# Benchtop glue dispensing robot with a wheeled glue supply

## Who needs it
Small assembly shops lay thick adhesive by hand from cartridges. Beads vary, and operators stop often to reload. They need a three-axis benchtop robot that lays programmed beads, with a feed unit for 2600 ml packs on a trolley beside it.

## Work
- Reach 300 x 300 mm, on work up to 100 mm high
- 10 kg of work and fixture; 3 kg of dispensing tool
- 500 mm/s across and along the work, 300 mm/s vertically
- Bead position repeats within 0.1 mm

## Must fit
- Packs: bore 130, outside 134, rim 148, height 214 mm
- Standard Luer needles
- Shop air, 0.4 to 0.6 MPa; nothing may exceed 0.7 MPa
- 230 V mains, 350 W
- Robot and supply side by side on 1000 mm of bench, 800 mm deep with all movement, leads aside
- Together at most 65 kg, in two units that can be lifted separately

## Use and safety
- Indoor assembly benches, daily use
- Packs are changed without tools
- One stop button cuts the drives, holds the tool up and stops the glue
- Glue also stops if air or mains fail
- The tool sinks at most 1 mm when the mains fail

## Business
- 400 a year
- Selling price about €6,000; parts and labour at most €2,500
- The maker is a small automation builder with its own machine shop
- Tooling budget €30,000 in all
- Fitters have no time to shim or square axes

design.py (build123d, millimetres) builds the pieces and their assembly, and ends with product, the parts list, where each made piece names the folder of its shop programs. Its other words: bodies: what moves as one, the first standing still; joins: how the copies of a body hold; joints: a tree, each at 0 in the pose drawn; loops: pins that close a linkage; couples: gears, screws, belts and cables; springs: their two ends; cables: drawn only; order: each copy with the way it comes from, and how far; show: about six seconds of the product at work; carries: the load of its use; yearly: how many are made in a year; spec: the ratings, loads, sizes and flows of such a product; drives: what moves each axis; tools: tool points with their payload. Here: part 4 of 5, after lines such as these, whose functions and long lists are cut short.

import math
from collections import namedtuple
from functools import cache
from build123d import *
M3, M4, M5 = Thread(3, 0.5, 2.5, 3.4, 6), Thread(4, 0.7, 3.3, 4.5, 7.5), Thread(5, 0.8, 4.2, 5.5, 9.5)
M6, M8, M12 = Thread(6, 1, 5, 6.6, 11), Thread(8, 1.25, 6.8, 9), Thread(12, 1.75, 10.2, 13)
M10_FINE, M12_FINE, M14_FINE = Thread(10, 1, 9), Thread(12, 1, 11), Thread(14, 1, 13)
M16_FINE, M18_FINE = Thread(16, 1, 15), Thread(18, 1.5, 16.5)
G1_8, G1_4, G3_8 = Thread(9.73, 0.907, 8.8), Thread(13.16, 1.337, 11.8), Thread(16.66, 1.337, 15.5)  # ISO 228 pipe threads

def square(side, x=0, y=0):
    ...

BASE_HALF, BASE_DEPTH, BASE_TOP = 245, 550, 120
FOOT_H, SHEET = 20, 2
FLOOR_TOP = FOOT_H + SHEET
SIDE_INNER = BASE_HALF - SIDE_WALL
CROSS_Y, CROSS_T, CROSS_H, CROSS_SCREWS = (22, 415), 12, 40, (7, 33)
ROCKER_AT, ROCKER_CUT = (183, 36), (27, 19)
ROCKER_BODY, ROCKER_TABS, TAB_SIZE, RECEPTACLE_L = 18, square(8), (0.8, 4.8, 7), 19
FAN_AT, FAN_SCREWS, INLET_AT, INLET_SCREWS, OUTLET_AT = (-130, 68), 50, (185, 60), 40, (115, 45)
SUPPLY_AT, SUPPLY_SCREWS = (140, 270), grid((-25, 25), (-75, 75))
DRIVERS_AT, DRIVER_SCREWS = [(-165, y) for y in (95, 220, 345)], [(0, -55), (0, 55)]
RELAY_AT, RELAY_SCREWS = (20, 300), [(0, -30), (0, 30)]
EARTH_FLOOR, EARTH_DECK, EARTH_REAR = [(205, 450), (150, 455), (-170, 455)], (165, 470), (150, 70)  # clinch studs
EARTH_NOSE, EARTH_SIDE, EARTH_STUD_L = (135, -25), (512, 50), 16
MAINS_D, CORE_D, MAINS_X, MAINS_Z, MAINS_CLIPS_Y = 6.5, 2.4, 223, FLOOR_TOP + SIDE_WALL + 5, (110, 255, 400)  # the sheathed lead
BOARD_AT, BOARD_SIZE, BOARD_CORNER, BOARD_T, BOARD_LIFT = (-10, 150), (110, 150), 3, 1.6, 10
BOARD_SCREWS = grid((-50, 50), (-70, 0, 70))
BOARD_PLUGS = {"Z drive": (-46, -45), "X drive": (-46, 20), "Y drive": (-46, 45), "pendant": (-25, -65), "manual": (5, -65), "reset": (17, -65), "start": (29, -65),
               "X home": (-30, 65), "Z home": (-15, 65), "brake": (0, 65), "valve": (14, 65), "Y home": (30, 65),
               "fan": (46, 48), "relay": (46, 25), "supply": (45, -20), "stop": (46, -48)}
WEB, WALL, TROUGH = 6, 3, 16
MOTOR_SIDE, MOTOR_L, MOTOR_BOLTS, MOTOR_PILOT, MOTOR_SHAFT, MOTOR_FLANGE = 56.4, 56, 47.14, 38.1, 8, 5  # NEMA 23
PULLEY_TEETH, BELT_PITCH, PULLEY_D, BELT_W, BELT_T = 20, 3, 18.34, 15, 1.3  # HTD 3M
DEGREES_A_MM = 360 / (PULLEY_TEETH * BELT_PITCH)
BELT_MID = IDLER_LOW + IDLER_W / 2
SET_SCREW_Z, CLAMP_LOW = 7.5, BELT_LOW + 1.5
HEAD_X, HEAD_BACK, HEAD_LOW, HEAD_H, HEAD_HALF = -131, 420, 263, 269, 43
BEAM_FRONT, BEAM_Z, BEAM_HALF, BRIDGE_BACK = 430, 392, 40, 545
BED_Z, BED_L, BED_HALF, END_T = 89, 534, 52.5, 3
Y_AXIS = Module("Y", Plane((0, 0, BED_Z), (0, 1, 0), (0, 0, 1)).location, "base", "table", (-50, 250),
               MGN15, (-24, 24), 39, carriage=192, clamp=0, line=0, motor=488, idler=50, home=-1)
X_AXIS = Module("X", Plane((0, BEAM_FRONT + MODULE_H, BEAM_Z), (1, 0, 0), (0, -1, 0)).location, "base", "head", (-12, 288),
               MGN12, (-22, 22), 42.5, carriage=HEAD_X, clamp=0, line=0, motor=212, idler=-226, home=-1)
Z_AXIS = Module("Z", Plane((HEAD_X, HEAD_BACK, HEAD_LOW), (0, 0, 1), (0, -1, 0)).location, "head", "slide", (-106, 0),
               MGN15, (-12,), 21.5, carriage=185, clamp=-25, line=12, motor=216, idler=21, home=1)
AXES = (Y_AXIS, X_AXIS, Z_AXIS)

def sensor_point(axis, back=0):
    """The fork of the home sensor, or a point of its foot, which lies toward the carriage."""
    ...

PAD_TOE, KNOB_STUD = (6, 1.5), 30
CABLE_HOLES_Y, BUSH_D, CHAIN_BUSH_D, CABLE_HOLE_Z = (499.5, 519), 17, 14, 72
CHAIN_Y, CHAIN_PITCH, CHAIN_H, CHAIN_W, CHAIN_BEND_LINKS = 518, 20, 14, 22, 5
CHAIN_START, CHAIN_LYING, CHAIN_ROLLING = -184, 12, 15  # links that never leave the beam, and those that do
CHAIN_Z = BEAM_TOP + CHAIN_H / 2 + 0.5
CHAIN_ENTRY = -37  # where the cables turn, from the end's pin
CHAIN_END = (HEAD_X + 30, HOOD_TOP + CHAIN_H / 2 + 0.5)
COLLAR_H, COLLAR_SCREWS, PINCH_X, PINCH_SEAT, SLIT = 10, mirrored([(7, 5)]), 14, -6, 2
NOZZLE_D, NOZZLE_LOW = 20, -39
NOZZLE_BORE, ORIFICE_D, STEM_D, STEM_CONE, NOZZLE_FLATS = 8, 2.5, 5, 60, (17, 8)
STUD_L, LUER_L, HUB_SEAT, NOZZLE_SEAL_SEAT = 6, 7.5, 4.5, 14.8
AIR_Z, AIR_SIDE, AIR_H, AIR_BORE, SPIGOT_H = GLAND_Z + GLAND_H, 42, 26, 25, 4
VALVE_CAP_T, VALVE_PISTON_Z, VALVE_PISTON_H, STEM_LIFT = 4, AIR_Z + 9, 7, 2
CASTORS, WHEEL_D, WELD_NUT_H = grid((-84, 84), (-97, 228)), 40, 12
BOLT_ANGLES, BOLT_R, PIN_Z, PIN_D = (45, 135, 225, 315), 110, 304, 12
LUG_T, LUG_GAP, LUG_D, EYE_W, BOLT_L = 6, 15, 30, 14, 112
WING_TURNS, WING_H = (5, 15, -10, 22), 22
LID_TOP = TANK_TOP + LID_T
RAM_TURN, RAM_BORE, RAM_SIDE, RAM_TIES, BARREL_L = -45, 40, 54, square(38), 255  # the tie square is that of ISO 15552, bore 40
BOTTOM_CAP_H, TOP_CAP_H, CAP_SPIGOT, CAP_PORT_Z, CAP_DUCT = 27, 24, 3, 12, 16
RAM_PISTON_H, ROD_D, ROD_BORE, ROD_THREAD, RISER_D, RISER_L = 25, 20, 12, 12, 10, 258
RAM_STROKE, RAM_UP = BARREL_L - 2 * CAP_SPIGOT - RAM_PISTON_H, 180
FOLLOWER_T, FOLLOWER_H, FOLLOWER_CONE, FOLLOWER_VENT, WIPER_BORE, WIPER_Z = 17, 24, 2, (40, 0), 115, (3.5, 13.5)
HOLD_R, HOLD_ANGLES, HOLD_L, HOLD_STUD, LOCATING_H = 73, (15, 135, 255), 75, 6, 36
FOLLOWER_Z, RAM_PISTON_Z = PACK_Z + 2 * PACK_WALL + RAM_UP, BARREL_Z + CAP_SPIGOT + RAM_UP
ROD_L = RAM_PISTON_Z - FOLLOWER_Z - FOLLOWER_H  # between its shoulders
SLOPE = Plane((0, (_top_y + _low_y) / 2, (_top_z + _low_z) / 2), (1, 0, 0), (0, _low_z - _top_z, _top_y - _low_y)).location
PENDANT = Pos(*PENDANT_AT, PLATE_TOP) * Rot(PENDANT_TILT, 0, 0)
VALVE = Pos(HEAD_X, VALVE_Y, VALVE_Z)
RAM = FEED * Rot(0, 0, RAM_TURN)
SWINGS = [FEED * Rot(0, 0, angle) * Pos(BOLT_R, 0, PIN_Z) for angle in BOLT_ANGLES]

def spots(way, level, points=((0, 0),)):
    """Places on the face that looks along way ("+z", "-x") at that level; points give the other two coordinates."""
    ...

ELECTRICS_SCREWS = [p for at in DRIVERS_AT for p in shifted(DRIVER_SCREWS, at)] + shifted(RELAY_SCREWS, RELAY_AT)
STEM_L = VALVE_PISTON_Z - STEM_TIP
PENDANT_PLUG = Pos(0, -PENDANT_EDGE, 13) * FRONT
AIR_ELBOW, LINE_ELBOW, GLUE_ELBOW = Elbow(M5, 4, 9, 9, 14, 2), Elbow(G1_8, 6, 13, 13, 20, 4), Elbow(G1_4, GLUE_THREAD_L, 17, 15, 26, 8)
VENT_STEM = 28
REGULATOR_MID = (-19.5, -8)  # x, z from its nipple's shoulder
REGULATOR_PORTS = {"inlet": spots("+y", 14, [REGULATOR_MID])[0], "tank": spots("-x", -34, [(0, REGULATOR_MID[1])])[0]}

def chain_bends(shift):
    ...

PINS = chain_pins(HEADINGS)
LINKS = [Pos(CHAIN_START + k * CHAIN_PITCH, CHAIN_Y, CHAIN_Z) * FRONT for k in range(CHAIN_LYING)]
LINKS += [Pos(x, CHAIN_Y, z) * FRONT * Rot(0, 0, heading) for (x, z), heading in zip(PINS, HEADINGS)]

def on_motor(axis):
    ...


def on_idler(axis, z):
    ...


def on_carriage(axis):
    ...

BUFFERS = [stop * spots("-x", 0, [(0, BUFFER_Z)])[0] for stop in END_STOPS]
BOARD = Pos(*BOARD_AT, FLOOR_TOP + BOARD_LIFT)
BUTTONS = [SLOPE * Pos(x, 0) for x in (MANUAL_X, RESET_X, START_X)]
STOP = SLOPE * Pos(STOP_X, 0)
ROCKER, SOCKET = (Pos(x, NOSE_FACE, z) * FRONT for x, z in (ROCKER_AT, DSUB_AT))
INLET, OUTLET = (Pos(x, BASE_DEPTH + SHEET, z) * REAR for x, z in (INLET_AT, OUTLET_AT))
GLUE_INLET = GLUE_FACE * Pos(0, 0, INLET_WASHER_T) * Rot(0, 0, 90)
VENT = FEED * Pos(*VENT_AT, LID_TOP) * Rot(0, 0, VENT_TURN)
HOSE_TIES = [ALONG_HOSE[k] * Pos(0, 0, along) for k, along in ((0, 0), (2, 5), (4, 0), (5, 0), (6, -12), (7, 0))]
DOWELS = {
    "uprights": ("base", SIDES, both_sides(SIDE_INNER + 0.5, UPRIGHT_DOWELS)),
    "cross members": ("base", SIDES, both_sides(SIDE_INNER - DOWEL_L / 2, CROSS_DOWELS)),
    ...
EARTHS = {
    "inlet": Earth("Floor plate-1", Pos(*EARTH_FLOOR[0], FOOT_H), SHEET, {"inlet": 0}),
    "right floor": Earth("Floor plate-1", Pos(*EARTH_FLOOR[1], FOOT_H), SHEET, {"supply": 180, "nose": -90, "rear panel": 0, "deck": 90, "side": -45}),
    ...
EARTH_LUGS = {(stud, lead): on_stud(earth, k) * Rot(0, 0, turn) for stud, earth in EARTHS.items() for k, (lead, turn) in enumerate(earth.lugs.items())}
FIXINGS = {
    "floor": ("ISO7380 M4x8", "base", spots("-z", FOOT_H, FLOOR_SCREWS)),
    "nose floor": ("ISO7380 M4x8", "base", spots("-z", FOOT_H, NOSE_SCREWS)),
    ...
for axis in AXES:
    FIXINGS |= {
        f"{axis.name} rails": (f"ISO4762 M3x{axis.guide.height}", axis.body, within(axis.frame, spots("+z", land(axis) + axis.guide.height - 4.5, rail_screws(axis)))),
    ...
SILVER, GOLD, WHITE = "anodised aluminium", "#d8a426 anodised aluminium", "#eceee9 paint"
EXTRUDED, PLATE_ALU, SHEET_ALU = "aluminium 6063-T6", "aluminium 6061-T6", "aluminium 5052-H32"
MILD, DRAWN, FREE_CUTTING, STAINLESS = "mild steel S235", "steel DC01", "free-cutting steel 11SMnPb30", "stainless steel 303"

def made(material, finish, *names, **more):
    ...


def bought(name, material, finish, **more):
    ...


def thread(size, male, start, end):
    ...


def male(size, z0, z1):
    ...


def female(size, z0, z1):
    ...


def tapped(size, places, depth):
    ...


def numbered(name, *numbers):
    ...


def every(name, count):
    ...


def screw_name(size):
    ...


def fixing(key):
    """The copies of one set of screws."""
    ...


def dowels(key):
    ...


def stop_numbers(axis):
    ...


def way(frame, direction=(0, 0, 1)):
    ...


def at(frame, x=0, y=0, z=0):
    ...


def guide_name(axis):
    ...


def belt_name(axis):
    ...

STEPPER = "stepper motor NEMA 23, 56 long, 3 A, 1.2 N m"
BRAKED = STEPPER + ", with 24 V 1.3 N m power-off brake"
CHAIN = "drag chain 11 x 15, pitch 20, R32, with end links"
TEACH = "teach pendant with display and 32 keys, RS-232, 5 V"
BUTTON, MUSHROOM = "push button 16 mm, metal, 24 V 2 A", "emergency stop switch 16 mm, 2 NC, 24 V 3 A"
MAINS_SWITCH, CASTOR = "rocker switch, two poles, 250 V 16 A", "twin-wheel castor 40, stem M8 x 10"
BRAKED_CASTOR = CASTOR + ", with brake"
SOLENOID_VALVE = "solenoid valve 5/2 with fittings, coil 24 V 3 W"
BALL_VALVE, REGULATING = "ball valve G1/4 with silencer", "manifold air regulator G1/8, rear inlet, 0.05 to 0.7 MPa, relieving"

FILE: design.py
pieces = {
    **made(DRAWN, WHITE, "Floor plate", "Deck", "Rear panel", "Beam cover", "Motor hood", "Trolley deck"),
    **made(EXTRUDED, SILVER, "Left side", "Right side", "Nose", "Y bed", "Y cover", "Left upright", "Right upright", "Beam", "X cover", "Z housing", "Z cover", "End stop", "Air body", "Barrel"),
    **made(PLATE_ALU, SILVER, "Cross member", "Saddle", "Fixture plate", "Front bar", "Rear bar", "Stop bar", "X carriage", "Z slide", "Belt clamp"),
    **made(SHEET_ALU, SILVER, "Y end plate", "Upright cap"),
    **made(PLATE_ALU, GOLD, "Left corner cap", "Right corner cap", "Z end cap", "Valve plate", "Valve clamp", "Gland"),
    **made(PLATE_ALU, "#262828 anodised aluminium", "Bottom cap"),
    **made(PLATE_ALU, "#6f7b78 anodised aluminium", "Top cap", threads=[female(M10_FINE, CAP_SPIGOT, -9)]),
    **made("PVC", "#2b2d28 plastic", "Slot strip"),
    **made("FR4", "green", "Motion board"),
    **made(FREE_CUTTING, "zinc steel", "Axle spacer", "Race spacer", "Clamp pad", "Hinge pin"),
    **made(DRAWN, "zinc steel", "Home flag"),
    **made(MILD, "zinc steel", "Tension plate", "Clamp jaw"),
    **made(MILD, WHITE, "Post", "Crossbar", "Foot tube", "Air panel", "Tank shell", "Tank bottom", "Foot tab", "Lug", "Lid"),
    **made("acetal (POM)", "white plastic", "Locating ring", "Valve seat"),
    **made("spring steel", "steel", "Valve spring"),
    **made(STAINLESS, "stainless steel", "Nozzle", threads=[male(M14_FINE, COLLAR_H + 8, COLLAR_H + 2), male(M12_FINE, NOZZLE_LOW - STUD_L, NOZZLE_LOW - 2)]),
    **made("brass C360", "brass", "Needle holder", threads=[female(M12_FINE, 0, -7)]),
    **made(PLATE_ALU, SILVER, "Valve cap", threads=[female(M6, VALVE_CAP_T, -SPIGOT_H)]),
    **made(PLATE_ALU, SILVER, "Glue body", threads=[female(M14_FINE, 2, 9)]),
    **made(STAINLESS, "stainless steel", "Valve piston", threads=[female(M4, 0, VALVE_PISTON_H)]),
    **made(STAINLESS, "stainless steel", "Stem", threads=[male(M4, STEM_L + 6.5, STEM_L + 1.5)]),
    **made(PLATE_ALU, "aluminium", "Ram piston", threads=[female(M18_FINE, 0, ROD_THREAD)]),
    **made(PLATE_ALU, SILVER, "Follower", threads=[female(M18_FINE, FOLLOWER_H, FOLLOWER_H - ROD_THREAD)]),
    **made("stainless steel 304", "stainless steel", "Ram rod", threads=[male(M18_FINE, -ROD_THREAD, -3), male(M18_FINE, ROD_L + ROD_THREAD, ROD_L + 3)]),
    **made("stainless steel 304", "stainless steel", "Riser", threads=[male(M10_FINE, 0, -11)]),
    **{screw_name(size): {"bought": size} for size, _, _ in FIXINGS.values()},
    **{f"{a.name} rail": bought(guide_name(a), "steel", "steel") for a in AXES},
    **{f"{a.name} block": bought(guide_name(a), "steel", "steel", threads=tapped(M3, spots("+z", a.guide.total, a.guide.holes), a.guide.hole_depth)) for a in AXES},
    **{f"{a.name} belt": bought(belt_name(a), "TPU", "white plastic") for a in AXES},
    "Motor": bought(STEPPER, "steel", "black paint", grams=550),
    "Motor rotor": bought(STEPPER, "steel", "steel", grams=150),
    "Brake motor": bought(BRAKED, "steel", "black paint", grams=900),
    "Brake motor rotor": bought(BRAKED, "steel", "steel", grams=150),
    "Pulley": bought("timing pulley HTD 3M, 20 teeth, bore 8", "aluminium", "aluminium", threads=tapped(M4, spots("+y", 8, [(0, SET_SCREW_Z)]), 4)),
    "Idler": bought("idler pulley HTD 3M, 20 teeth, bored 13 for two bearings", "aluminium", "aluminium"),
    "Bearing inner ring": {"bought": "BEARING 695"},
    "Bearing outer ring": {"bought": "BEARING 695"},
    "Buffer": bought("rubber buffer 10 x 10 with M4 stud", "rubber", "black rubber", threads=[male(M4, 0, -5)]),
    "Foot": bought("rubber foot 32 x 20 with M8 stud", "rubber", "black rubber", threads=[male(M8, 0, -10)]),
    "Home sensor": bought("slotted optical sensor 24 V 15 mA", "PBT", "black plastic"),
    **{name: bought(CHAIN, "PA6", "#22251f plastic") for name in ("Chain fixed end", "Chain link", "Chain moving end")},
    "Standoff": {"bought": f"STANDOFF M3x{SHEET + BOARD_LIFT}"},
    "Dowel": {"bought": "ISO2338 5x12"},
    "Power supply": bought("power supply 180 to 264 V in, 24 V 14.6 A 350 W out", "aluminium", "aluminium", grams=760, threads=tapped(M4, spots("-z", 0, SUPPLY_SCREWS), 6)),
    "Stepper driver": bought("microstepping driver 20 to 50 V, 4.2 A", "aluminium", "black paint", grams=280),
    "Stop relay": bought("relay 24 V coil, two contacts of 25 A", "PBT", "black plastic", grams=70),
    "Clinch nut M3": {"bought": "CLINCH M3"},
    "Clinch nut M4": {"bought": "CLINCH M4"},
    "Earth stud": {"bought": f"STUD M4x{EARTH_STUD_L}"},
    "Earth nut": {"bought": "ISO4032 M4"},
    "Earth lug": bought("ring terminal M4", "copper", "tin"),
    "Toothed washer": bought("toothed lock washer DIN 6798 A 4.3", "steel", "zinc steel"),
    "Long bush": bought("snap bush, hole 17, wall 13", "PA6", "black plastic"),
    "Short bush": bought("snap bush, hole 17, wall 5", "PA6", "black plastic"),
    "Beam bush": bought("snap bush, hole 14, wall 3", "PA6", "black plastic"),
    "Hood bush": bought("snap bush, hole 14, wall 1.5", "PA6", "black plastic"),
    "Fan": bought("fan 60 x 15, 24 V 2 W", "PBT", "black plastic", threads=tapped(M4, spots("-z", 0, square(FAN_SCREWS)), 15)),
    "Mains inlet": bought("IEC C14 inlet with filter and 5 A fuse, 250 V", "PA6", "black plastic"),
    "Valve connector": bought("panel connector 12 mm, two pins, with plug", "brass", "nickel", threads=[male(M12_FINE, 0, -14)]),
    "Connector nut": bought("panel nut M12 x 1", "brass", "nickel", threads=[female(M12_FINE, 0, 3)]),
    "Button": bought(BUTTON, "stainless steel", "stainless steel", grams=15, threads=[male(M16_FINE, 0, -16)]),
    "Button cap": bought(BUTTON, "stainless steel", "stainless steel"),
    "Stop switch": bought(MUSHROOM, "PA6", "#f0d820 plastic", threads=[male(M16_FINE, 0, -16)]),
    "Stop mushroom": bought(MUSHROOM, "PA6", "#d81e32 plastic"),
    "Panel nut": bought("panel nut M16 x 1", "brass", "nickel", threads=[female(M16_FINE, 0, 3)]),
    "Mains switch": bought(MAINS_SWITCH, "PA6", "black plastic"),
    "Rocker": bought(MAINS_SWITCH, "PC", "#a01820 plastic"),
    "Receptacle": bought("fully insulated push-on terminal 4.8 x 0.8, 250 V", "PA6", "#2c5fb4 plastic"),
    "Mains clip": bought("self-adhesive cable clip 6.5", "PA6", "white plastic"),
    "Pendant socket": bought("D-sub socket, 9 pins", "steel", "nickel", grams=8),
    "Jack post": bought("D-sub jack post with M3 stud", "brass", "nickel", threads=[male(M3, 0, -6)]),
    "Pendant plug": bought("D-sub plug, 9 pins, moulded on its lead", "PVC", "#ecebdc plastic"),
    "Pendant": bought(TEACH, "ABS", "#eeefe4 plastic", grams=330),
    "Pendant screen": bought(TEACH, "glass", "#6f8f74 plastic"),
    "Pendant keypad": bought(TEACH, "PET", "#c3ccc6 plastic"),
    "Knob": bought(f"knurled knob 21 with M5 x {KNOB_STUD} stud", "PA6", "black plastic", threads=[male(M5, 0, -KNOB_STUD)]),
    "Needle": bought("dispensing needle 18 G, Luer hub", "PP", "black plastic"),
    "Stem packing": bought("U-cup rod seal 5 x 9 x 3.5, FKM", "rubber FKM", "black rubber"),
    "Follower seal": bought("U-cup piston seal 130 x 115 x 9.5, FKM", "rubber FKM", "black rubber"),
    "Follower valve": bought("check valve G1/8, opens at 0.01 MPa", "stainless steel", "stainless steel", threads=[male(G1_8, 0, 1 - FOLLOWER_T)]),
    "Hold-down": bought(f"hexagon spacer M6 x {HOLD_L} with stud", "steel", "zinc steel", threads=[male(M6, 0, HOLD_STUD)]),
    "Rod bush": bought("plain bush ISO 3547 20 x 23 x 15, PTFE-lined", "bronze", "bronze"),
    "Wear band": bought("split piston guide ring 40 x 37 x 5.3", "PTFE", "brown plastic", flexible=True),
    "Inlet washer": bought("sealing ring DIN 7603 A 13.5 x 18", "copper", "copper"),
    "Stroke nut": bought("sealing nut M6 with a polyamide ring", "steel", "zinc steel", threads=[female(M6, 0, 6)]),
    **{name: {"bought": f"ORING {size}", "material": "rubber FKM"} for name, size in (("Valve seal", "22.5x1.5"), ("Valve cap seal", "24.5x1.5"), ("Stem seal", "5x1.5"), ("Nozzle seal", "12x1.5"), ("Riser seal", "10x1.5"))},
    **{name: {"bought": f"ORING {size}", "material": "rubber NBR"} for name, size in (("Lid seal", "175x3"), ("Barrel seal", "42x1.5"), ("Cap seal", "28.5x1.5"), ("Rod seal", "20x2.5"), ("Piston seal", "35x3"))},
    "Sealing washer": bought("bonded sealing washer M6", "steel", "zinc steel"),
    "Air elbow": bought("swivel push-in elbow M5 for tube 4", "PBT", "#1c2038 plastic", threads=[male(M5, 0, -AIR_ELBOW.stud)]),
    "Line elbow": bought("swivel push-in elbow G1/8 for tube 6", "PBT", "black plastic", threads=[male(G1_8, 0, -LINE_ELBOW.stud)]),
    "Bleed cock": bought("angled bleed cock G1/8", "brass", "nickel", threads=[male(G1_8, 0, -LINE_ELBOW.stud)]),
    "Glue elbow": bought("swivel compression elbow G1/4 for hose 12", "stainless steel", "stainless steel", threads=[male(G1_4, 0, -GLUE_ELBOW.stud)]),
    "Tank fitting": bought("push-in fitting G1/4 for tube 6", "brass", "nickel", threads=[male(G1_4, 0, -6)]),
    "Hose coupling": bought("hose coupling G3/8 for hose 12", "brass", "brass", threads=[male(G3_8, 0, -8)]),
    "Weld nut": bought("tall nut DIN 6330 M8, unplated", "steel", WHITE, threads=[female(M8, 0, WELD_NUT_H)]),
    "Castor": bought(CASTOR, "PA6", "black plastic", threads=[male(M8, 0, WELD_NUT_H - 2)]),
    "Castor wheel": bought(CASTOR, "PA6", "black plastic"),
    "Braked castor": bought(BRAKED_CASTOR, "PA6", "black plastic", threads=[male(M8, 0, WELD_NUT_H - 2)]),
    "Braked castor wheel": bought(BRAKED_CASTOR, "PA6", "black plastic"),
    "Tank nut": bought("weld nut DIN 929 M6", "steel", WHITE, threads=[female(M6, 0, 5)]),
    "Solenoid valve": bought(SOLENOID_VALVE, "aluminium", "aluminium", grams=80),
    "Solenoid coil": bought(SOLENOID_VALVE, "PA6", "black plastic", grams=40),
    "Air filter": bought("air filter-regulator G1/4 with gauge, bracket and a branch tee in its outlet", "aluminium", "#c8ccc8 paint", grams=230),
    "Hand valve": bought("hand lever valve 4/3 with detents and bracket", "aluminium", "black paint", grams=180),
    "Cable tie": bought("cable tie 5 x 200", "PA6", "white plastic"),
    "Hose tie": bought("cable tie 3.6 x 100", "PA6", "white plastic"),
    "Swing bolt": bought("eye bolt DIN 444 M12", "steel", "zinc steel", threads=[male(M12, BOLT_L, 50)]),
    "E clip": {"bought": "DIN6799 9"},
    "Wing nut": bought("heavy cast wing nut M12", "steel", "zinc steel", threads=[female(M12, 0, WING_H)]),
    "Adhesive pack": bought("adhesive pack 2600 ml", "HDPE", "white plastic", prop=True),
    "Vent valve": bought(BALL_VALVE, "brass", "brass", threads=[male(G1_4, 0, -9)]),
    "Vent lever": bought(BALL_VALVE, "steel", "#b0202c plastic"),
    "Relief valve": bought("relief valve G1/8, shut up to 0.5 MPa, fully open at 0.6 MPa", "brass", "brass", threads=[male(G1_8, 0, -7)]),
    "Regulator": bought(REGULATING, "aluminium", "#c8ccc8 paint",
                        threads=[thread(G1_8, True, (0, 0, 0), (6, 0, 0)), *tapped(G1_8, list(REGULATOR_PORTS.values()) + spots("+z", 7, [(REGULATOR_MID[0], 0)]), 7)]),
    "Regulator ring": bought(REGULATING, "POM", "#c01c28 plastic"),
    "Regulator knob": bought(REGULATING, "POM", "black plastic"),
    "Gauge": bought("pressure gauge G1/8, 0 to 1 MPa, red mark at 0.5", "steel", "black paint", grams=50, threads=[male(G1_8, 0, -6)]),
}

# ---------------------------------------------------------------- bodies, joints and drives
MOTORS = {"Y": ["Motor-1", "Motor rotor-1"], "X": ["Motor-2", "Motor rotor-2"], "Z": ["Brake motor-1", "Brake motor rotor-1"]}
PROFILES = {"Y": "Y bed-1", "X": "Beam-1", "Z": "Z housing-1"}
CARRIAGES = {"Y": "Saddle-1", "X": "X carriage-1", "Z": "Z slide-1"}
SWING_OPEN = (175, 180, 180, 180)  # where each wing nut meets the tank
SPEEDS = {"Y": 500, "X": 500, "Z": 300}
WORK_X, WORK_Z = 25, -105.5  # the needle inside the table's left bar, and 1 above the fixture plate
RUNNING_NMM, HOLDING_NMM, AIR_MPA = 800, 1200, (0.4, 0.6)
PITCH_RADIUS = PULLEY_TEETH * BELT_PITCH / (2 * math.pi)
ROLLING = numbered("Chain link", *range(CHAIN_LYING + 1, CHAIN_LYING + CHAIN_ROLLING + 1))
PENDANT_PARTS = ["Pendant-1", "Pendant screen-1", "Pendant keypad-1"]
CLINCHED = {"Floor plate-1": every("Standoff", len(BOARD_SCREWS)) + every("Clinch nut M4", len(ELECTRICS_SCREWS)),
            "Rear panel-1": numbered("Clinch nut M4", 9, 10) + numbered("Clinch nut M3", 1, 2),
            "Nose-1": numbered("Clinch nut M4", 11, 12, 13), "Motor hood-1": numbered("Clinch nut M3", 3, 4)}
BARS = every("Front bar", 2) + every("Rear bar", 2) + every("Stop bar", 2)

bodies = {
    "base": ["Floor plate-1"],
    "table": ["Fixture plate-1", *BARS, "Clamp pad-1", "Knob-1", *PENDANT_PARTS, "Pendant plug-2"],
    "head": ["Z housing-1", *every("Z end cap", 2), "Z cover-1", "Motor hood-1", "Hood bush-1", *numbered("Clinch nut M3", 3, 4), "Chain moving end-1"],
    "slide": ["Valve plate-1", "Valve clamp-1", "Nozzle-1", "Valve seat-1", "Needle holder-1", "Needle-1", "Glue body-1", "Stem packing-1", "Gland-1", "Air body-1", "Valve cap-1",
              "Valve spring-1", "Stroke nut-1", "Nozzle seal-1", "Valve seal-1", "Valve cap seal-1", "Stem seal-1", *every("Air elbow", 2), "Inlet washer-1", "Glue elbow-1"],
    "stem": ["Stem-1", "Valve piston-1", "Valve seal-2"],
    "ram": ["Ram piston-1", "Ram rod-1", "Follower-1", "Piston seal-1", "Wear band-1", "Riser seal-1", "Follower seal-1", "Follower valve-1"],
    "vent lever": ["Vent lever-1"],
    **{f"{name.lower()} {n}": [f"{name}-{n}"] for name in ("Swing bolt", "Wing nut") for n in (1, 2, 3, 4)},
    **{f"chain {k + 1}": [link] for k, link in enumerate(ROLLING)},
}
joints, couples, drives = [], [], []
joins = [
    ["Slot strip-1", "Left side-1", "glue"], ["Slot strip-2", "Right side-1", "glue"],
    # standoffs, nuts and studs are clinched: the sheet flows into their undercuts
    *[[clinched, sheet, "press"] for sheet, parts in CLINCHED.items() for clinched in parts],
    *[[f"Earth stud-{n}", earth.sheet, "press"] for n, earth in enumerate(EARTHS.values(), 1)],
    *[[dowel, host, "press"] for key, (_, hosts, _) in DOWELS.items() for dowel, host in zip(dowels(key), hosts)],
    ["Valve seat-1", "Nozzle-1", "press"], ["Rod bush-1", "Bottom cap-1", "press"],
    *[[receptacle, "Mains switch-1", "press"] for receptacle in every("Receptacle", len(ROCKER_TABS))],
    *[[clip, "Right side-1", "glue"] for clip in every("Mains clip", len(MAINS_CLIPS_Y))],
    *[[bush, "Left upright-1", "snap"] for bush in every("Long bush", 2) + every("Short bush", 2)],
    ["Beam bush-1", "Beam-1", "snap"], ["Hood bush-1", "Motor hood-1", "snap"], ["Mains switch-1", "Nose-1", "snap"],
    # anaerobic sealant locks these threads, and shuts them against air and glue
    ["Riser-1", "Top cap-1", "glue"], ["Ram rod-1", "Ram piston-1", "glue"], ["Ram rod-1", "Follower-1", "glue"], ["Stem-1", "Valve piston-1", "glue"],
    ["Pendant plug-1", "Pendant socket-1", "press"], ["Pendant plug-2", "Pendant-1", "press"],  # pushed on, and held by their thumbscrews
    ["Pendant-1", "Fixture plate-1", "rests"], ["Pendant-1", "Stop bar-1", "rests"],
    ["Valve clamp-1", "Nozzle-1", "clamp"],
    # the trolley, its tall nuts and the tank are MIG welded, the tank's nuts projection welded
    *[[f"Post-{n}", other, "weld"] for n in (1, 2) for other in ("Trolley deck-1", "Crossbar-1", "Air panel-1", f"Foot tube-{n}")],
    *[[other, "Trolley deck-1", "weld"] for other in every("Foot tube", 2) + every("Weld nut", 4) + every("Tank nut", 3)],
    *[[other, "Tank shell-1", "weld"] for other in ["Tank bottom-1", *every("Foot tab", 3), *every("Lug", 8)]],
    ["Cable tie-1", "Post-1", "tie"], ["Locating ring-1", "Tank bottom-1", "rests"], ["Adhesive pack-1", "Tank bottom-1", "rests"],
]
for n, a in enumerate(AXES, 1):
    stator, rotor = MOTORS[a.name]
    pair, belt = (2 * n - 1, 2 * n), f"{a.name} belt-1"
    bodies[a.body] += [stator, belt, *every(f"{a.name} rail", len(a.rails)), *numbered("End stop", *stop_numbers(a)), *numbered("Buffer", *stop_numbers(a)),
                       *numbered("Axle spacer", *pair), *numbered("Bearing inner ring", *pair), f"Race spacer-{n}", f"Tension plate-{n}", f"Home sensor-{n}"]
    bodies[a.carrier] += [CARRIAGES[a.name], *every(f"{a.name} block", 2 * len(a.rails)), f"Belt clamp-{n}", f"Clamp jaw-{n}", f"Home flag-{n}"]
    bodies[f"{a.name} rotor"] = [rotor, f"Pulley-{n}"]
    bodies[f"{a.name} idler"] = [f"Idler-{n}", *numbered("Bearing outer ring", *pair)]
    joins += [[outer, f"Idler-{n}", "press"] for outer in numbered("Bearing outer ring", *pair)]
    joins += [[*fixing(f"{a.name} pulley"), f"Pulley-{n}", "glue"], [*fixing(f"{a.name} axle"), f"Tension plate-{n}", "glue"]]  # thread locker
    joints += [
        {"name": a.name, "type": "slide", "on": a.body, "moves": a.carrier, "at": at(on_carriage(a)), "axis": way(a.frame, (1, 0, 0)), "range": list(a.travel),
         **({"after": {"X": WORK_X}} if a is Z_AXIS else {})},
        {"name": f"{a.name} motor", "type": "hinge", "on": a.body, "moves": f"{a.name} rotor", "at": at(on_motor(a)), "axis": way(a.frame)},
        {"name": f"{a.name} idler", "type": "hinge", "on": a.body, "moves": f"{a.name} idler", "at": at(on_idler(a, BELT_MID)), "axis": way(a.frame)},
    ]
    couples += [  # the clamp is no wheel: it is fast to one run of the belt, which moves 60 a turn
        {"follows": f"{a.name} motor", "drive": a.name, "ratio": -DEGREES_A_MM, "between": [f"Pulley-{n}", f"Belt clamp-{n}"], "belt": belt},
        {"follows": f"{a.name} idler", "drive": f"{a.name} motor", "between": [f"Idler-{n}", f"Pulley-{n}"], "belt": belt},
    ]
    drives.append({"joint": a.name, "by": [stator, rotor], "rated": round(RUNNING_NMM / PITCH_RADIUS), "peak": int(HOLDING_NMM / PITCH_RADIUS), "speed": SPEEDS[a.name], "brake": a is Z_AXIS})
for key, (_, body, _) in FIXINGS.items():
    bodies[body] += fixing(key)
for key, (body, _, _) in DOWELS.items():
    bodies[body] += dowels(key)

joints += [
    {"name": "valve", "type": "slide", "on": "slide", "moves": "stem", "at": at(VALVE, z=VALVE_PISTON_Z), "axis": [0, 0, 1], "range": [0, STEM_LIFT]},
    {"name": "feed", "type": "slide", "on": "base", "moves": "ram", "at": at(RAM, z=RAM_PISTON_Z), "axis": [0, 0, 1], "range": [-RAM_UP, RAM_STROKE - RAM_UP]},
    {"name": "vent", "type": "hinge", "on": "base", "moves": "vent lever", "at": at(VENT, y=-16, z=VENT_STEM), "axis": way(VENT, (0, -1, 0)), "range": [0, 90],
     "holds_by": ["Vent valve-1", "Vent lever-1"]},  # open as drawn, shut at 90; the ball's seats hold it
    *[{"name": f"chain {k + 1}", "type": "hinge", "on": f"chain {k}" if k else "base", "moves": f"chain {k + 1}", "at": [PINS[k][0], CHAIN_Y, PINS[k][1]],
       "axis": [0, -1, 0], "range": [-1 - bend, 40 - bend], "limp": True} for k, bend in enumerate(chain_bends(0))],
]

for n, swing in enumerate(SWINGS, 1):
    joints += [
        {"name": f"swing bolt {n}", "type": "hinge", "on": "base", "moves": f"swing bolt {n}", "at": at(swing), "axis": way(swing, (0, 1, 0)),
         "range": [0, SWING_OPEN[n - 1]], "after": {f"wing nut {n}": 3 * 360}, "holds_by": "hand"},
        {"name": f"wing nut {n}", "type": "screw", "on": f"swing bolt {n}", "moves": f"wing nut {n}", "at": at(swing, z=LID_TOP - PIN_Z), "axis": [0, 0, 1],
         "pitch": M12.pitch, "range": [0, round(360 * (PIN_Z + BOLT_L - LID_TOP) / M12.pitch)], "comes_out": True},
    ]
# Both cylinders are rated on the rod's side. The controller switches the valve's air; a hand valve switches the feed's
for joint, parts, bore, shaft, speed in (("valve", ["Air body-1", "Valve piston-1"], AIR_BORE, STEM_D, 100), ("feed", ["Barrel-1", "Ram piston-1"], RAM_BORE, ROD_D, 20)):
    rated, peak = (int(mpa * math.pi / 4 * (bore ** 2 - shaft ** 2)) for mpa in AIR_MPA)
    drives.append({"joint": joint, "by": parts, "rated": rated, "peak": peak, "speed": speed})

# ---------------------------------------------------------------- order of assembly
ABOVE, BELOW, AHEAD, BEHIND, LEFT, RIGHT = [0, 0, 1], [0, 0, -1], [0, -1, 0], [0, 1, 0], [-1, 0, 0], [1, 0, 0]


def put(names, start=None, travel=80):
    names = [names] if isinstance(names, str) else names
    return {"put": names, "from": start, "travel": travel} if start else {"put": names}


def group(name, *steps):
    return {"group": name, "steps": list(steps)}


def earth_steps(stud):
    """A stud from outside its sheet; washer, lugs and nut from inside."""
    n, inward = list(EARTHS).index(stud) + 1, way(EARTHS[stud].place)
    lugs = [f"Earth lug-{k}" for k, (its_stud, _) in enumerate(EARTH_LUGS, 1) if its_stud == stud]
    return [put(f"Earth stud-{n}", [-v for v in inward], 20), *[put(name, inward, 20) for name in (f"Toothed washer-{n}", *lugs, f"Earth nut-{n}")]]


def laid(name, how):  # belts are laid into their clamps, and the chain's links are snapped together
    return {"put": [name], "in_place": how}


def drive_in(*keys, travel=80):
    """A step for each set of screws and each way that they come from."""
    steps = []
    for key in keys:
        ways = [way(place) for place in FIXINGS[key][2]]
        steps += [put([name for name, w in zip(fixing(key), ways) if w == start], start, travel) for start in map(list, dict.fromkeys(map(tuple, ways)))]
    return steps


def running_steps(a):
    """The blocks run onto their rails from the end, and the end stops shut them in.
    The belt, with its clamp already tight, goes over the flanges while the tensioner is loose; this is then pulled taut and screwed down."""
    travel = a.carriage - a.idler + 2 * a.blocks + 40
    past_blocks = [way(a.frame, move) for move in ((0, 0, 4), (-10, 0, 0), (0, 0, 80))]
    return [*[put(numbered(f"{a.name} block", *range(k, 2 * len(a.rails) + 1, 2)), way(a.frame, (-1, 0, 0)), travel) for k in (2, 1)],
            *[put(f"@end stop {n}", way(a.frame)) for n in stop_numbers(a)], *drive_in(f"{a.name} stops"),
            {"put": [f"@{a.name} tensioner"], "path": past_blocks}, put(f"@{a.name} belt", way(a.frame)), *drive_in(f"{a.name} tension")]


def module_steps(n, a):
    """Builds the parts of one linear module aside, then the module without its carriage."""
    out, back, first, second = way(a.frame), way(a.frame, (0, 0, -1)), 2 * n - 1, 2 * n
    bearing = lambda k: [f"Bearing inner ring-{k}", f"Bearing outer ring-{k}"]
    return [
        group(f"{a.name} motor", put(MOTORS[a.name]), put(f"Pulley-{n}", out), *drive_in(f"{a.name} pulley")),
        group(f"{a.name} idler", put(f"Idler-{n}"), put(bearing(first), back), put(f"Race spacer-{n}", out), put(bearing(second), out)),
        group(f"{a.name} tensioner", put(f"Tension plate-{n}"), put(f"Axle spacer-{first}", out), put(f"@{a.name} idler", out), put(f"Axle spacer-{second}", out),
              *drive_in(f"{a.name} axle")),
        group(f"{a.name} belt", put(f"Belt clamp-{n}"), put(f"Home flag-{n}", way(a.frame, (0, -1, 0))), *drive_in(f"{a.name} flag"),
              laid(f"{a.name} belt-1", "wound"), put(f"Clamp jaw-{n}", way(a.frame, (0, 1, 0))), *drive_in(f"{a.name} jaw")),
        group(f"{a.name} module", put(PROFILES[a.name]), *([put(dowels("beam")[:2], LEFT), put(dowels("beam")[2:], RIGHT)] if a is X_AXIS else []),
              put(every(f"{a.name} rail", len(a.rails)), out), *drive_in(f"{a.name} rails"),
              put(f"@{a.name} motor", back, 120), *drive_in(f"{a.name} motor"), put(f"Home sensor-{n}", out),
              *drive_in(f"{a.name} sensor"), *([] if a is Z_AXIS else running_steps(a))),
    ]


def carriage_steps(a):
    return [put(CARRIAGES[a.name], way(a.frame)), *drive_in(f"{a.name} blocks", f"{a.name} clamp")]


(LEFT_FOOT, RIGHT_FOOT), (LEFT_END, RIGHT_END), (LEFT_CROSS, RIGHT_CROSS) = (drive_in(key) for key in ("uprights", "beam", "cross members"))
order = [
    *[group(f"end stop {n}", put(f"End stop-{n}"), put(f"Buffer-{n}", way(buffer))) for n, buffer in enumerate(BUFFERS, 1)],
    *[step for n, a in enumerate(AXES, 1) for step in module_steps(n, a)],
    group("nose", put("Nose-1"), put(CLINCHED["Nose-1"], ABOVE, 20), *earth_steps("nose"),
          *[put([f"Button-{n}", f"Button cap-{n}"], way(SLOPE)) for n in (1, 2, 3)], put(["Stop switch-1", "Stop mushroom-1"], way(SLOPE)),
          put(every("Panel nut", 4), way(SLOPE, (0, 0, -1))), put(["Mains switch-1", "Rocker-1"], AHEAD), put(every("Receptacle", 4), BEHIND),
          put("Pendant socket-1", AHEAD), put(every("Jack post", 2), AHEAD), put("Left corner cap-1", LEFT), put("Right corner cap-1", RIGHT), *drive_in("corner caps")),
    group("left deck", put("Deck-1"), *earth_steps("left deck")), group("right deck", put("Deck-2"), *earth_steps("right deck")),
    group("left side", put("Left side-1"), put(dowels("uprights")[:2] + dowels("cross members")[:2], LEFT), *earth_steps("left side"), put("Slot strip-1", ABOVE)),
    group("right side", put("Right side-1"), put(dowels("uprights")[2:] + dowels("cross members")[2:], RIGHT), *earth_steps("right side"), put("Slot strip-2", ABOVE),
          put(every("Mains clip", len(MAINS_CLIPS_Y)), ABOVE, 20)),
    group("frame", put("@right side"), put(every("Cross member", 2), LEFT), RIGHT_CROSS, put("@left side", LEFT), LEFT_CROSS, put(dowels("bed"), ABOVE)),
    group("rear panel", put("Rear panel-1"), put(CLINCHED["Rear panel-1"][:2], BELOW, 20), put(CLINCHED["Rear panel-1"][2:], AHEAD), *earth_steps("rear panel"),
          put("Fan-1", AHEAD), put(["Mains inlet-1", "Valve connector-1"], BEHIND), put("Connector nut-1", AHEAD), *drive_in("fan", "inlet")),
    group("hood", put("Motor hood-1"), put(CLINCHED["Motor hood-1"], BELOW), put("Hood bush-1", BELOW)),
    group("nozzle", put("Nozzle-1"), put("Valve seat-1", ABOVE), put("Nozzle seal-1", ABOVE)),
    group("gland", put("Gland-1"), put("Valve seal-1", ABOVE), put("Stem seal-1", ABOVE)),
    group("stem", put("Stem-1"), put("Valve piston-1", ABOVE), put("Valve seal-2", ABOVE)),
    group("valve cap", put("Valve cap-1"), put("Valve cap seal-1", BELOW), *drive_in("stroke"), put("Stroke nut-1", ABOVE)),
    group("valve", put("Glue body-1"), put("@nozzle", BELOW), put("Valve clamp-1", BELOW), *drive_in("pinch"), put("Needle-1", BELOW), put("Needle holder-1", BELOW),
          put("Stem packing-1", ABOVE), put("@gland", ABOVE), put("Air body-1", ABOVE), put("@stem", ABOVE, 140), put("Valve spring-1", ABOVE), put("@valve cap", ABOVE), *drive_in("valve ties"),
          put(every("Air elbow", 2), LEFT), put("Inlet washer-1", way(GLUE_INLET)), put("Glue elbow-1", way(GLUE_INLET)), put("Valve plate-1", BEHIND), *drive_in("valve clamp")),
    group("trolley", put("Trolley deck-1"), put(every("Weld nut", 4) + every("Tank nut", 3), BELOW), put(every("Post", 2), ABOVE), put("Air panel-1", AHEAD, 350), put("Crossbar-1", ABOVE),
          put(every("Foot tube", 2), ABOVE, 600)),
    group("tank", put("Tank shell-1"), put("Tank bottom-1", BELOW), put(every("Foot tab", 3), BELOW), put(every("Lug", 8), ABOVE, 100)),
    group("ram", put("Ram piston-1"), put("Piston seal-1", ABOVE), laid("Wear band-1", "opened"), put("Riser seal-1", ABOVE), put("Ram rod-1", BELOW)),
    group("follower", put("Follower-1"), put("Follower seal-1", BELOW), put("Follower valve-1", ABOVE)),
    group("top cap", put("Top cap-1"), put("Barrel seal-2", BELOW, 20), put("Riser-1", BELOW)),
    group("bottom cap", put("Bottom cap-1"), put("Rod bush-1", ABOVE), put("Barrel seal-1", ABOVE), put(["Rod seal-1", "Cap seal-1"], BELOW)),
    group("lid", put("Lid-1"), put("Lid seal-1", BELOW), put("@bottom cap", ABOVE), put("Barrel-1", ABOVE), put(every("Sealing washer", 4), BELOW), *drive_in("bottom cap"),
          put("@ram", ABOVE, 440), put("@top cap", ABOVE, 280), *drive_in("top cap"), put("@follower", BELOW), put(every("Hold-down", len(HOLD_ANGLES)), BELOW),
          put(["Vent valve-1", "Vent lever-1"], ABOVE, 340), put(["Relief valve-1", "Tank fitting-1"], ABOVE, 340), put("Hose coupling-1", ABOVE),
          put(["Regulator-1", "Regulator ring-1", "Regulator knob-1"], way(RAM, LEFT), 120), put("Gauge-1", ABOVE),
          put(["Line elbow-1", "Line elbow-3", "Bleed cock-1"], way(RAM, BEHIND), 140), put("Line elbow-2", way(RAM, LEFT))),

    put("Floor plate-1"), put(CLINCHED["Floor plate-1"], BELOW), *earth_steps("inlet"), *earth_steps("right floor"), *earth_steps("left floor"),
    put("@frame", ABOVE), *drive_in("floor"), put(every("Foot", 4), BELOW),
    put(["Power supply-1", *every("Stepper driver", 3), "Stop relay-1", "Motion board-1"], ABOVE, 120), *drive_in("supply", "electrics", "board", travel=110),
    put("@Y module", ABOVE, 120), *drive_in("bed"), put("Y end plate-1", AHEAD), put("Y end plate-2", BEHIND), *drive_in("bed ends"),
    put("Right upright-1", RIGHT), RIGHT_FOOT, put("@X module", LEFT), RIGHT_END, put("Left upright-1", LEFT), LEFT_FOOT, LEFT_END,
    put(every("Long bush", 2) + every("Short bush", 2), RIGHT, 30), put("Beam bush-1", BELOW, 20),
    put("@nose", AHEAD), *drive_in("corner lugs", "nose floor"), put("@rear panel", BEHIND), *drive_in("rear panel"),
    *[{"put": [f"@{side} deck"], "path": [[0, 0, 50], [0, -600, 0]]} for side in ("left", "right")], *drive_in("deck"),
    *carriage_steps(Y_AXIS), put(dowels("fixture plate"), ABOVE), put("Y cover-1", ABOVE), *drive_in("Y cover"),
    put(every("Upright cap", 2), ABOVE), *drive_in("upright caps"), *carriage_steps(X_AXIS), put(dowels("Z housing"), AHEAD),
    put("X cover-1", AHEAD), put("Beam cover-1", BEHIND), *drive_in("X cover", "beam cover"),
    put("@Z module", AHEAD, 150), *drive_in("Z housing"), *running_steps(Z_AXIS), *carriage_steps(Z_AXIS), put("Z end cap-1", BELOW, 40), put("Z end cap-2", ABOVE), *drive_in("Z caps", travel=40),
    put("Z cover-1", AHEAD), *drive_in("Z cover"), put("@hood", BEHIND, 140), *drive_in("hood", travel=140),
    put("Chain fixed end-1", ABOVE, 120), *drive_in("chain on beam", travel=120),
    *[laid(link, "threaded") for link in every("Chain link", len(LINKS))], laid("Chain moving end-1", "threaded"), *drive_in("chain on head"),
    put("@valve", AHEAD, 120), *drive_in("valve plate"),
    {"put": ["Fixture plate-1"], "path": [[0, 0, 20], [0, -450, 0]]}, *drive_in("fixture plate"), put(BARS, ABOVE, 40), *drive_in("bars", travel=40), put("Clamp pad-1", ABOVE), put("Knob-1", ABOVE),
    put(PENDANT_PARTS, ABOVE), put("Pendant plug-1", AHEAD), put("Pendant plug-2", way(PENDANT * PENDANT_PLUG)),

    put("@trolley", RIGHT, 300), *[put([f"{kind}-{n}", f"{kind} wheel-{n}"], BELOW) for kind in ("Braked castor", "Castor") for n in (1, 2)],
    put(["Solenoid valve-1", "Solenoid coil-1"], AHEAD, 350), put(["Air filter-1", "Hand valve-1"], BEHIND), *drive_in("solenoid", "air units"),
    put("@tank", ABOVE, 600), *drive_in("tank", travel=320),
    *[step for n, swing in enumerate(SWINGS, 1) for step in (put(f"Swing bolt-{n}", ABOVE, 140), put(f"Hinge pin-{n}", way(swing, AHEAD), 50), put(f"E clip-{n}", way(swing, RIGHT), 40))],
    put("Locating ring-1", ABOVE, 380), put("Adhesive pack-1", ABOVE, 380), put("@lid", ABOVE, 400), put(every("Wing nut", 4), ABOVE, 400),
    *[laid(tie, "tied") for tie in ["Cable tie-1", *every("Hose tie", len(HOSE_TIES))]],
]

# ---------------------------------------------------------------- cables and hoses
# Mains 230 V 2 A: inlet with its 5 A fuse > both poles of the rocker switch > supply, in sheathed leads, with insulated push-on terminals.
# Earth: from the inlet to a stud of its own in the floor; from two more studs there to the supply, the nose, the rear panel, both decks and both sides.
# The studs are clinched into bare metal, and the coat is masked round them. The cross members butt on the sides with bare faces. The bridge carries only 24 V.
# The decks' leads are long enough to lay each beside the robot.
# 24 V 14.6 A from the supply: through the stop relay's two contacts to the three drivers (3 A each), and straight to the motion board (2 A).
# 5 V 1 A and 3.3 V 0.2 A are made on the board, for the pendant, the drivers' inputs and the controller.
# Y, X and Z motor: one driver each, on a four-core lead; each driver takes step, direction and enable from the board.
# Z brake (0.3 A), stop relay's coil (0.1 A), solenoid valve (0.13 A): a switched output each. Fan (0.1 A): 24 V from the board.
# Three home sensors and three buttons: an optocoupler input each. There are no encoders.
# The stop switch lies in the feed of the relay's coil, the brake and the solenoid: it cuts the drives, drops the brake and shuts the valve.
# The board reads that feed as stopped below 22 V too, and opens the brake's circuit against a suppressor, so the brake falls as the drivers give up at 20 V.
# Air 0.4 to 0.6 MPa: filter > solenoid valve > both sides of the valve's piston; without current it presses the valve shut, and without air the spring does.
# Also filter > hand valve > the ram's underside to lift it, or > regulator > the ram's top and the tank to feed.
# To change the pack: vent the tank and lift the ram. The follower's valve lets air in, and the hold-downs strip the pack, whose rim the follower clears by 11.
# With a new pack, lower the ram with the tank vented and the bleed cock open, until glue comes.
BLACK, GREY, GREEN, PALE = "black rubber", "grey plastic", "green plastic", "#f1f1ea plastic"


def tagged(route):
    """Each point with its body: a name in the route holds for the points after it."""
    body = "base"
    for item in route:
        if isinstance(item, str):
            body = item
        else:
            yield body, Vector(item)


def cable(d, finish, through):
    return {"d": d, "finish": finish, "through": [[body, [round(v, 2) for v in point], [round(v, 3) for v in heading.normalized()]] for body, point, heading in through]}


def wired(d, finish, *route, sheath=None):
    """Straight runs from corner to corner, with each corner rounded as the wire, or its sheath, allows."""
    bodies, points = zip(*tagged(route))
    runs = [(b - a).normalized() for a, b in zip(points, points[1:])]
    through = [(bodies[0], points[0], runs[0])]
    for body, corner, before, after in zip(bodies[1:], points[1:], runs, runs[1:]):
        tangent = max(3.4 * (sheath or d) * math.tan(math.radians(before.get_angle(after)) / 2), 3)
        through += [(body, corner - before * tangent, before), (body, corner + after * tangent, after)]
    return cable(d, finish, through + [(bodies[-1], points[-1], runs[-1])])


def two_core(start, run, end):
    """A sheathed mains lead along its run; start and end give the points by which each core, on side 1 or -1, reaches its terminals."""
    return [wired(MAINS_D, "white plastic", *run),
            *[wired(CORE_D, colour, *start(side), *[(x + 1.3 * side, y, z) for x, y, z in run], *end(side), sheath=MAINS_D) for side, colour in ((1, "brown plastic"), (-1, "blue plastic"))]]


def hung(d, finish, leaves, arrives, *route):
    """A smooth curve through the points, with the given headings at its ends."""
    bodies, points = zip(*tagged(route))
    runs = [(b - a).normalized() for a, b in zip(points, points[1:])]
    return cable(d, finish, zip(bodies, points, [Vector(leaves), *[a + b for a, b in zip(runs, runs[1:])], Vector(arrives)]))


def arched(d, finish, leaves, arrives, fixed, carried):
    """A hose that arches freely from its last fixed point to its first point on the slide."""
    rise, fall = hung(d, finish, leaves, ARCH_UP, *fixed), hung(d, finish, ARCH_DOWN, arrives, "slide", *carried)
    return {**rise, "through": rise["through"] + fall["through"]}


def socket_of(name, top, aside=0):
    """From a plug on the motion board straight up."""
    x, y, z = at(BOARD, *BOARD_PLUGS[name], BOARD_T)
    return (x, y + aside, z), (x, y + aside, top)


def terminal(driver, y, out=0):
    return DRIVERS_AT[driver][0] + 42 + out, DRIVERS_AT[driver][1] + y, FLOOR_TOP + 19


def supply_terminal(x, out=0):
    return SUPPLY_AT[0] + x, SUPPLY_AT[1] - 106 - out, FLOOR_TOP + 15


def from_lug(stud, lead):
    return at(EARTH_LUGS[stud, lead], 0, 14, 3), at(EARTH_LUGS[stud, lead], 0, 28, 3)


def earth_lead(floor, lead, stud, *route):
    return wired(CORE_D, GREEN, *from_lug(floor, lead), *route, *from_lug(stud, "floor")[::-1])


def switch_terminal(side, row):
    """From the tip of a tab out through its receptacle."""
    return [at(ROCKER, 4 * side, 4 * row, -ROCKER_BODY - out) for out in (TAB_SIZE[2], RECEPTACLE_L + 10)]


def mouth(elbow, size):
    return at(elbow, size.arm, 0, size.high)


def over_cross_member(x):
    return (x, CROSS_Y[1] - 45, 76), (x, CROSS_Y[1] - 15, BED_Z + 8), (x, CROSS_Y[1] + 15, BED_Z + 8)


def up_the_upright(x, y):
    return *over_cross_member(x), (x, y, CABLE_HOLE_Z), (-BASE_HALF - 17, y, CABLE_HOLE_Z), (-BASE_HALF - 17, y, BEAM_Z)


def through_the_chain(y, back=0):
    links = [item for k, link in enumerate(LINKS[CHAIN_LYING:], 1) for item in (f"chain {k}", at(link, CHAIN_PITCH / 2, 0, CHAIN_Y - y))]
    entry = CHAIN_START + CHAIN_ENTRY - back
    return (entry, y, BEAM_Z), (entry, y, CHAIN_Z), (PINS[0][0] - CHAIN_PITCH / 2, y, CHAIN_Z), *links, "head", (CHAIN_END[0] - 5, y, CHAIN_END[1]), (HOOD_HOLE_X - back, y, CHAIN_END[1])


def from_panel(switch, length, plug):
    """From the back of a switch, under the front cross member, to its plug."""
    (x, y, _), (end, above) = at(switch, z=-length - 8), socket_of(plug, 62)
    return at(switch, z=-length), at(switch, z=-length - 8), (x, y, 33), (x, 42, 33), (end[0], 60, 62), above, end


HOOD_HOLE_X, MOTOR_SOCKET_Z = CHAIN_END[0] + CHAIN_ENTRY, HEAD_LOW + Z_AXIS.motor + 6
(RELAY_X, RELAY_Y), INLET_BACK = RELAY_AT, BASE_DEPTH + SHEET - 45
Y_SENSOR, X_SENSOR, Z_SENSOR = (at(a.frame, *sensor_point(a), WEB) for a in AXES)
cables = [
    *two_core(lambda side: [(INLET_AT[0] + side * 6, y, 54) for y in (INLET_BACK, 497)],
              [(INLET_AT[0], 478, 54), (INLET_AT[0], 460, 54), (MAINS_X, 428, MAINS_Z), (MAINS_X, 75, MAINS_Z), (ROCKER_AT[0], 42, 40), (ROCKER_AT[0], 26, 40)],
              lambda side: switch_terminal(side, 1)[::-1]),
    *two_core(lambda side: switch_terminal(side, -1),
              [(ROCKER_AT[0], 26, 32), (ROCKER_AT[0], 60, 32), supply_terminal(33, 59), supply_terminal(33, 42)],
              lambda side: [supply_terminal(33 + side * 5, 20), supply_terminal(33 + side * 5)]),
    wired(CORE_D, GREEN, (INLET_AT[0], INLET_BACK, 48), (INLET_AT[0], 497, 48), *from_lug("inlet", "inlet")[::-1]),
    wired(CORE_D, GREEN, *from_lug("right floor", "supply"), (150, 400, 25.5), (202, 385, 25.5), (202, 135, 25.5), (172, 128, 25.5), supply_terminal(18, 22), supply_terminal(18)),
    earth_lead("right floor", "nose", "nose", (178, 430, 26), (210, 395, 26), (210, 100, 24), (163, 40, 24), (163, -5, 32)),
    earth_lead("right floor", "rear panel", "rear panel", (150, 547, 27)),
    earth_lead("right floor", "deck", "right deck", (122, 455, 104), (122, 300, 104), (EARTH_DECK[0], 300, 108)),
    earth_lead("left floor", "deck", "left deck", (-198, 455, 104), (-198, 300, 104), (-EARTH_DECK[0], 300, 108)),
    earth_lead("right floor", "side", "right side", (SIDE_INNER - 3.5, 465, EARTH_SIDE[1])),
    earth_lead("left floor", "side", "left side", (-212, 430, 40), (3.5 - SIDE_INNER, 460, EARTH_SIDE[1])),
    wired(6, BLACK, supply_terminal(-20), supply_terminal(-20, 24), (72, 140, 37), (72, RELAY_Y - 10, 40), (RELAY_X + 17, RELAY_Y - 10, 40)),
    wired(4, BLACK, supply_terminal(-2), supply_terminal(-2, 34), (80, 130, 62), *socket_of("supply", 62)[::-1]),
    *[wired(4.5, BLACK, (RELAY_X - 17, RELAY_Y + y, 41), (terminal(k, 14, out)[0], RELAY_Y + y, 41), terminal(k, 14, out), terminal(k, 14))
      for k, (y, out) in enumerate(((-12, 45), (0, 35), (12, 60)))],
    *[wired(4, GREY, *socket_of(f"{name} drive", 64), terminal(k, -24, 25), terminal(k, -24)) for k, name in enumerate("ZXY")],
    wired(5, BLACK, terminal(2, 34), (0, terminal(2, 34)[1], 35), (0, 424, 35), (0, 444, 44), at(on_motor(Y_AXIS), -36, 0, 11 - MOTOR_L)),
    wired(5, BLACK, terminal(1, 34), terminal(1, 34, 20), (-103, 300, 76), *up_the_upright(-133, 502.5), (100, 502.5, BEAM_Z), (140, 528, BEAM_Z), at(on_motor(X_AXIS), -36, 0, 11 - MOTOR_L)),
    wired(5, BLACK, terminal(0, 34), terminal(0, 34, 20), (-103, 170, 70), (-96, 300, 76), *up_the_upright(-120.5, 519), *through_the_chain(518, 2), (HOOD_HOLE_X - 2, 518, MOTOR_SOCKET_Z)),
    wired(3, GREY, *socket_of("brake", 76), *up_the_upright(-126, 514.8), *through_the_chain(513.8), (HOOD_HOLE_X, 513.8, MOTOR_SOCKET_Z)),
    wired(3, GREY, *socket_of("Z home", 82), *up_the_upright(-115, 523.2), *through_the_chain(522.2), (HOOD_HOLE_X, 522.2, 493), (HEAD_X + 15, 522.2, 493), (HEAD_X + 15, 522.2, 454),
          (HEAD_X + 15, 498, 454), (HEAD_X + 10, 480, Z_SENSOR[2]), (Z_SENSOR[0], 445, Z_SENSOR[2]), Z_SENSOR),
    wired(3, GREY, *socket_of("X home", 86), *up_the_upright(-140, 496.5), (-200, 496.5, BEAM_Z), (X_SENSOR[0], 496.5, X_SENSOR[2]), X_SENSOR),
    wired(3, GREY, *socket_of("Y home", 70), (*Y_SENSOR[:2], 70), Y_SENSOR),
    wired(3, GREY, *socket_of("relay", 62), (58, 250, 62), (58, RELAY_Y + 12, 50), (RELAY_X + 17, RELAY_Y + 12, 50)),
    *[wired(1.5, colour, *socket_of("fan", 76 - 1.5 * pin, 1.25 * pin), *over_cross_member(63 + 2 * pin), (63 + 2 * pin, BASE_DEPTH - 8, 51 - 2 * pin), (FAN_AT[0] + 30, BASE_DEPTH - 8, 51 - 2 * pin))
      for colour, pin in (("red plastic", -1), ("black plastic", 1))],
    wired(3, GREY, *socket_of("valve", 80), *over_cross_member(72), (OUTLET_AT[0], 500, OUTLET_AT[1]), at(OUTLET, z=-14)),
    *[wired(3, GREY, *from_panel(switch, 29, plug)) for switch, plug in zip(BUTTONS, ("manual", "reset", "start"))],
    wired(3, GREY, *from_panel(STOP, 37, "stop")),
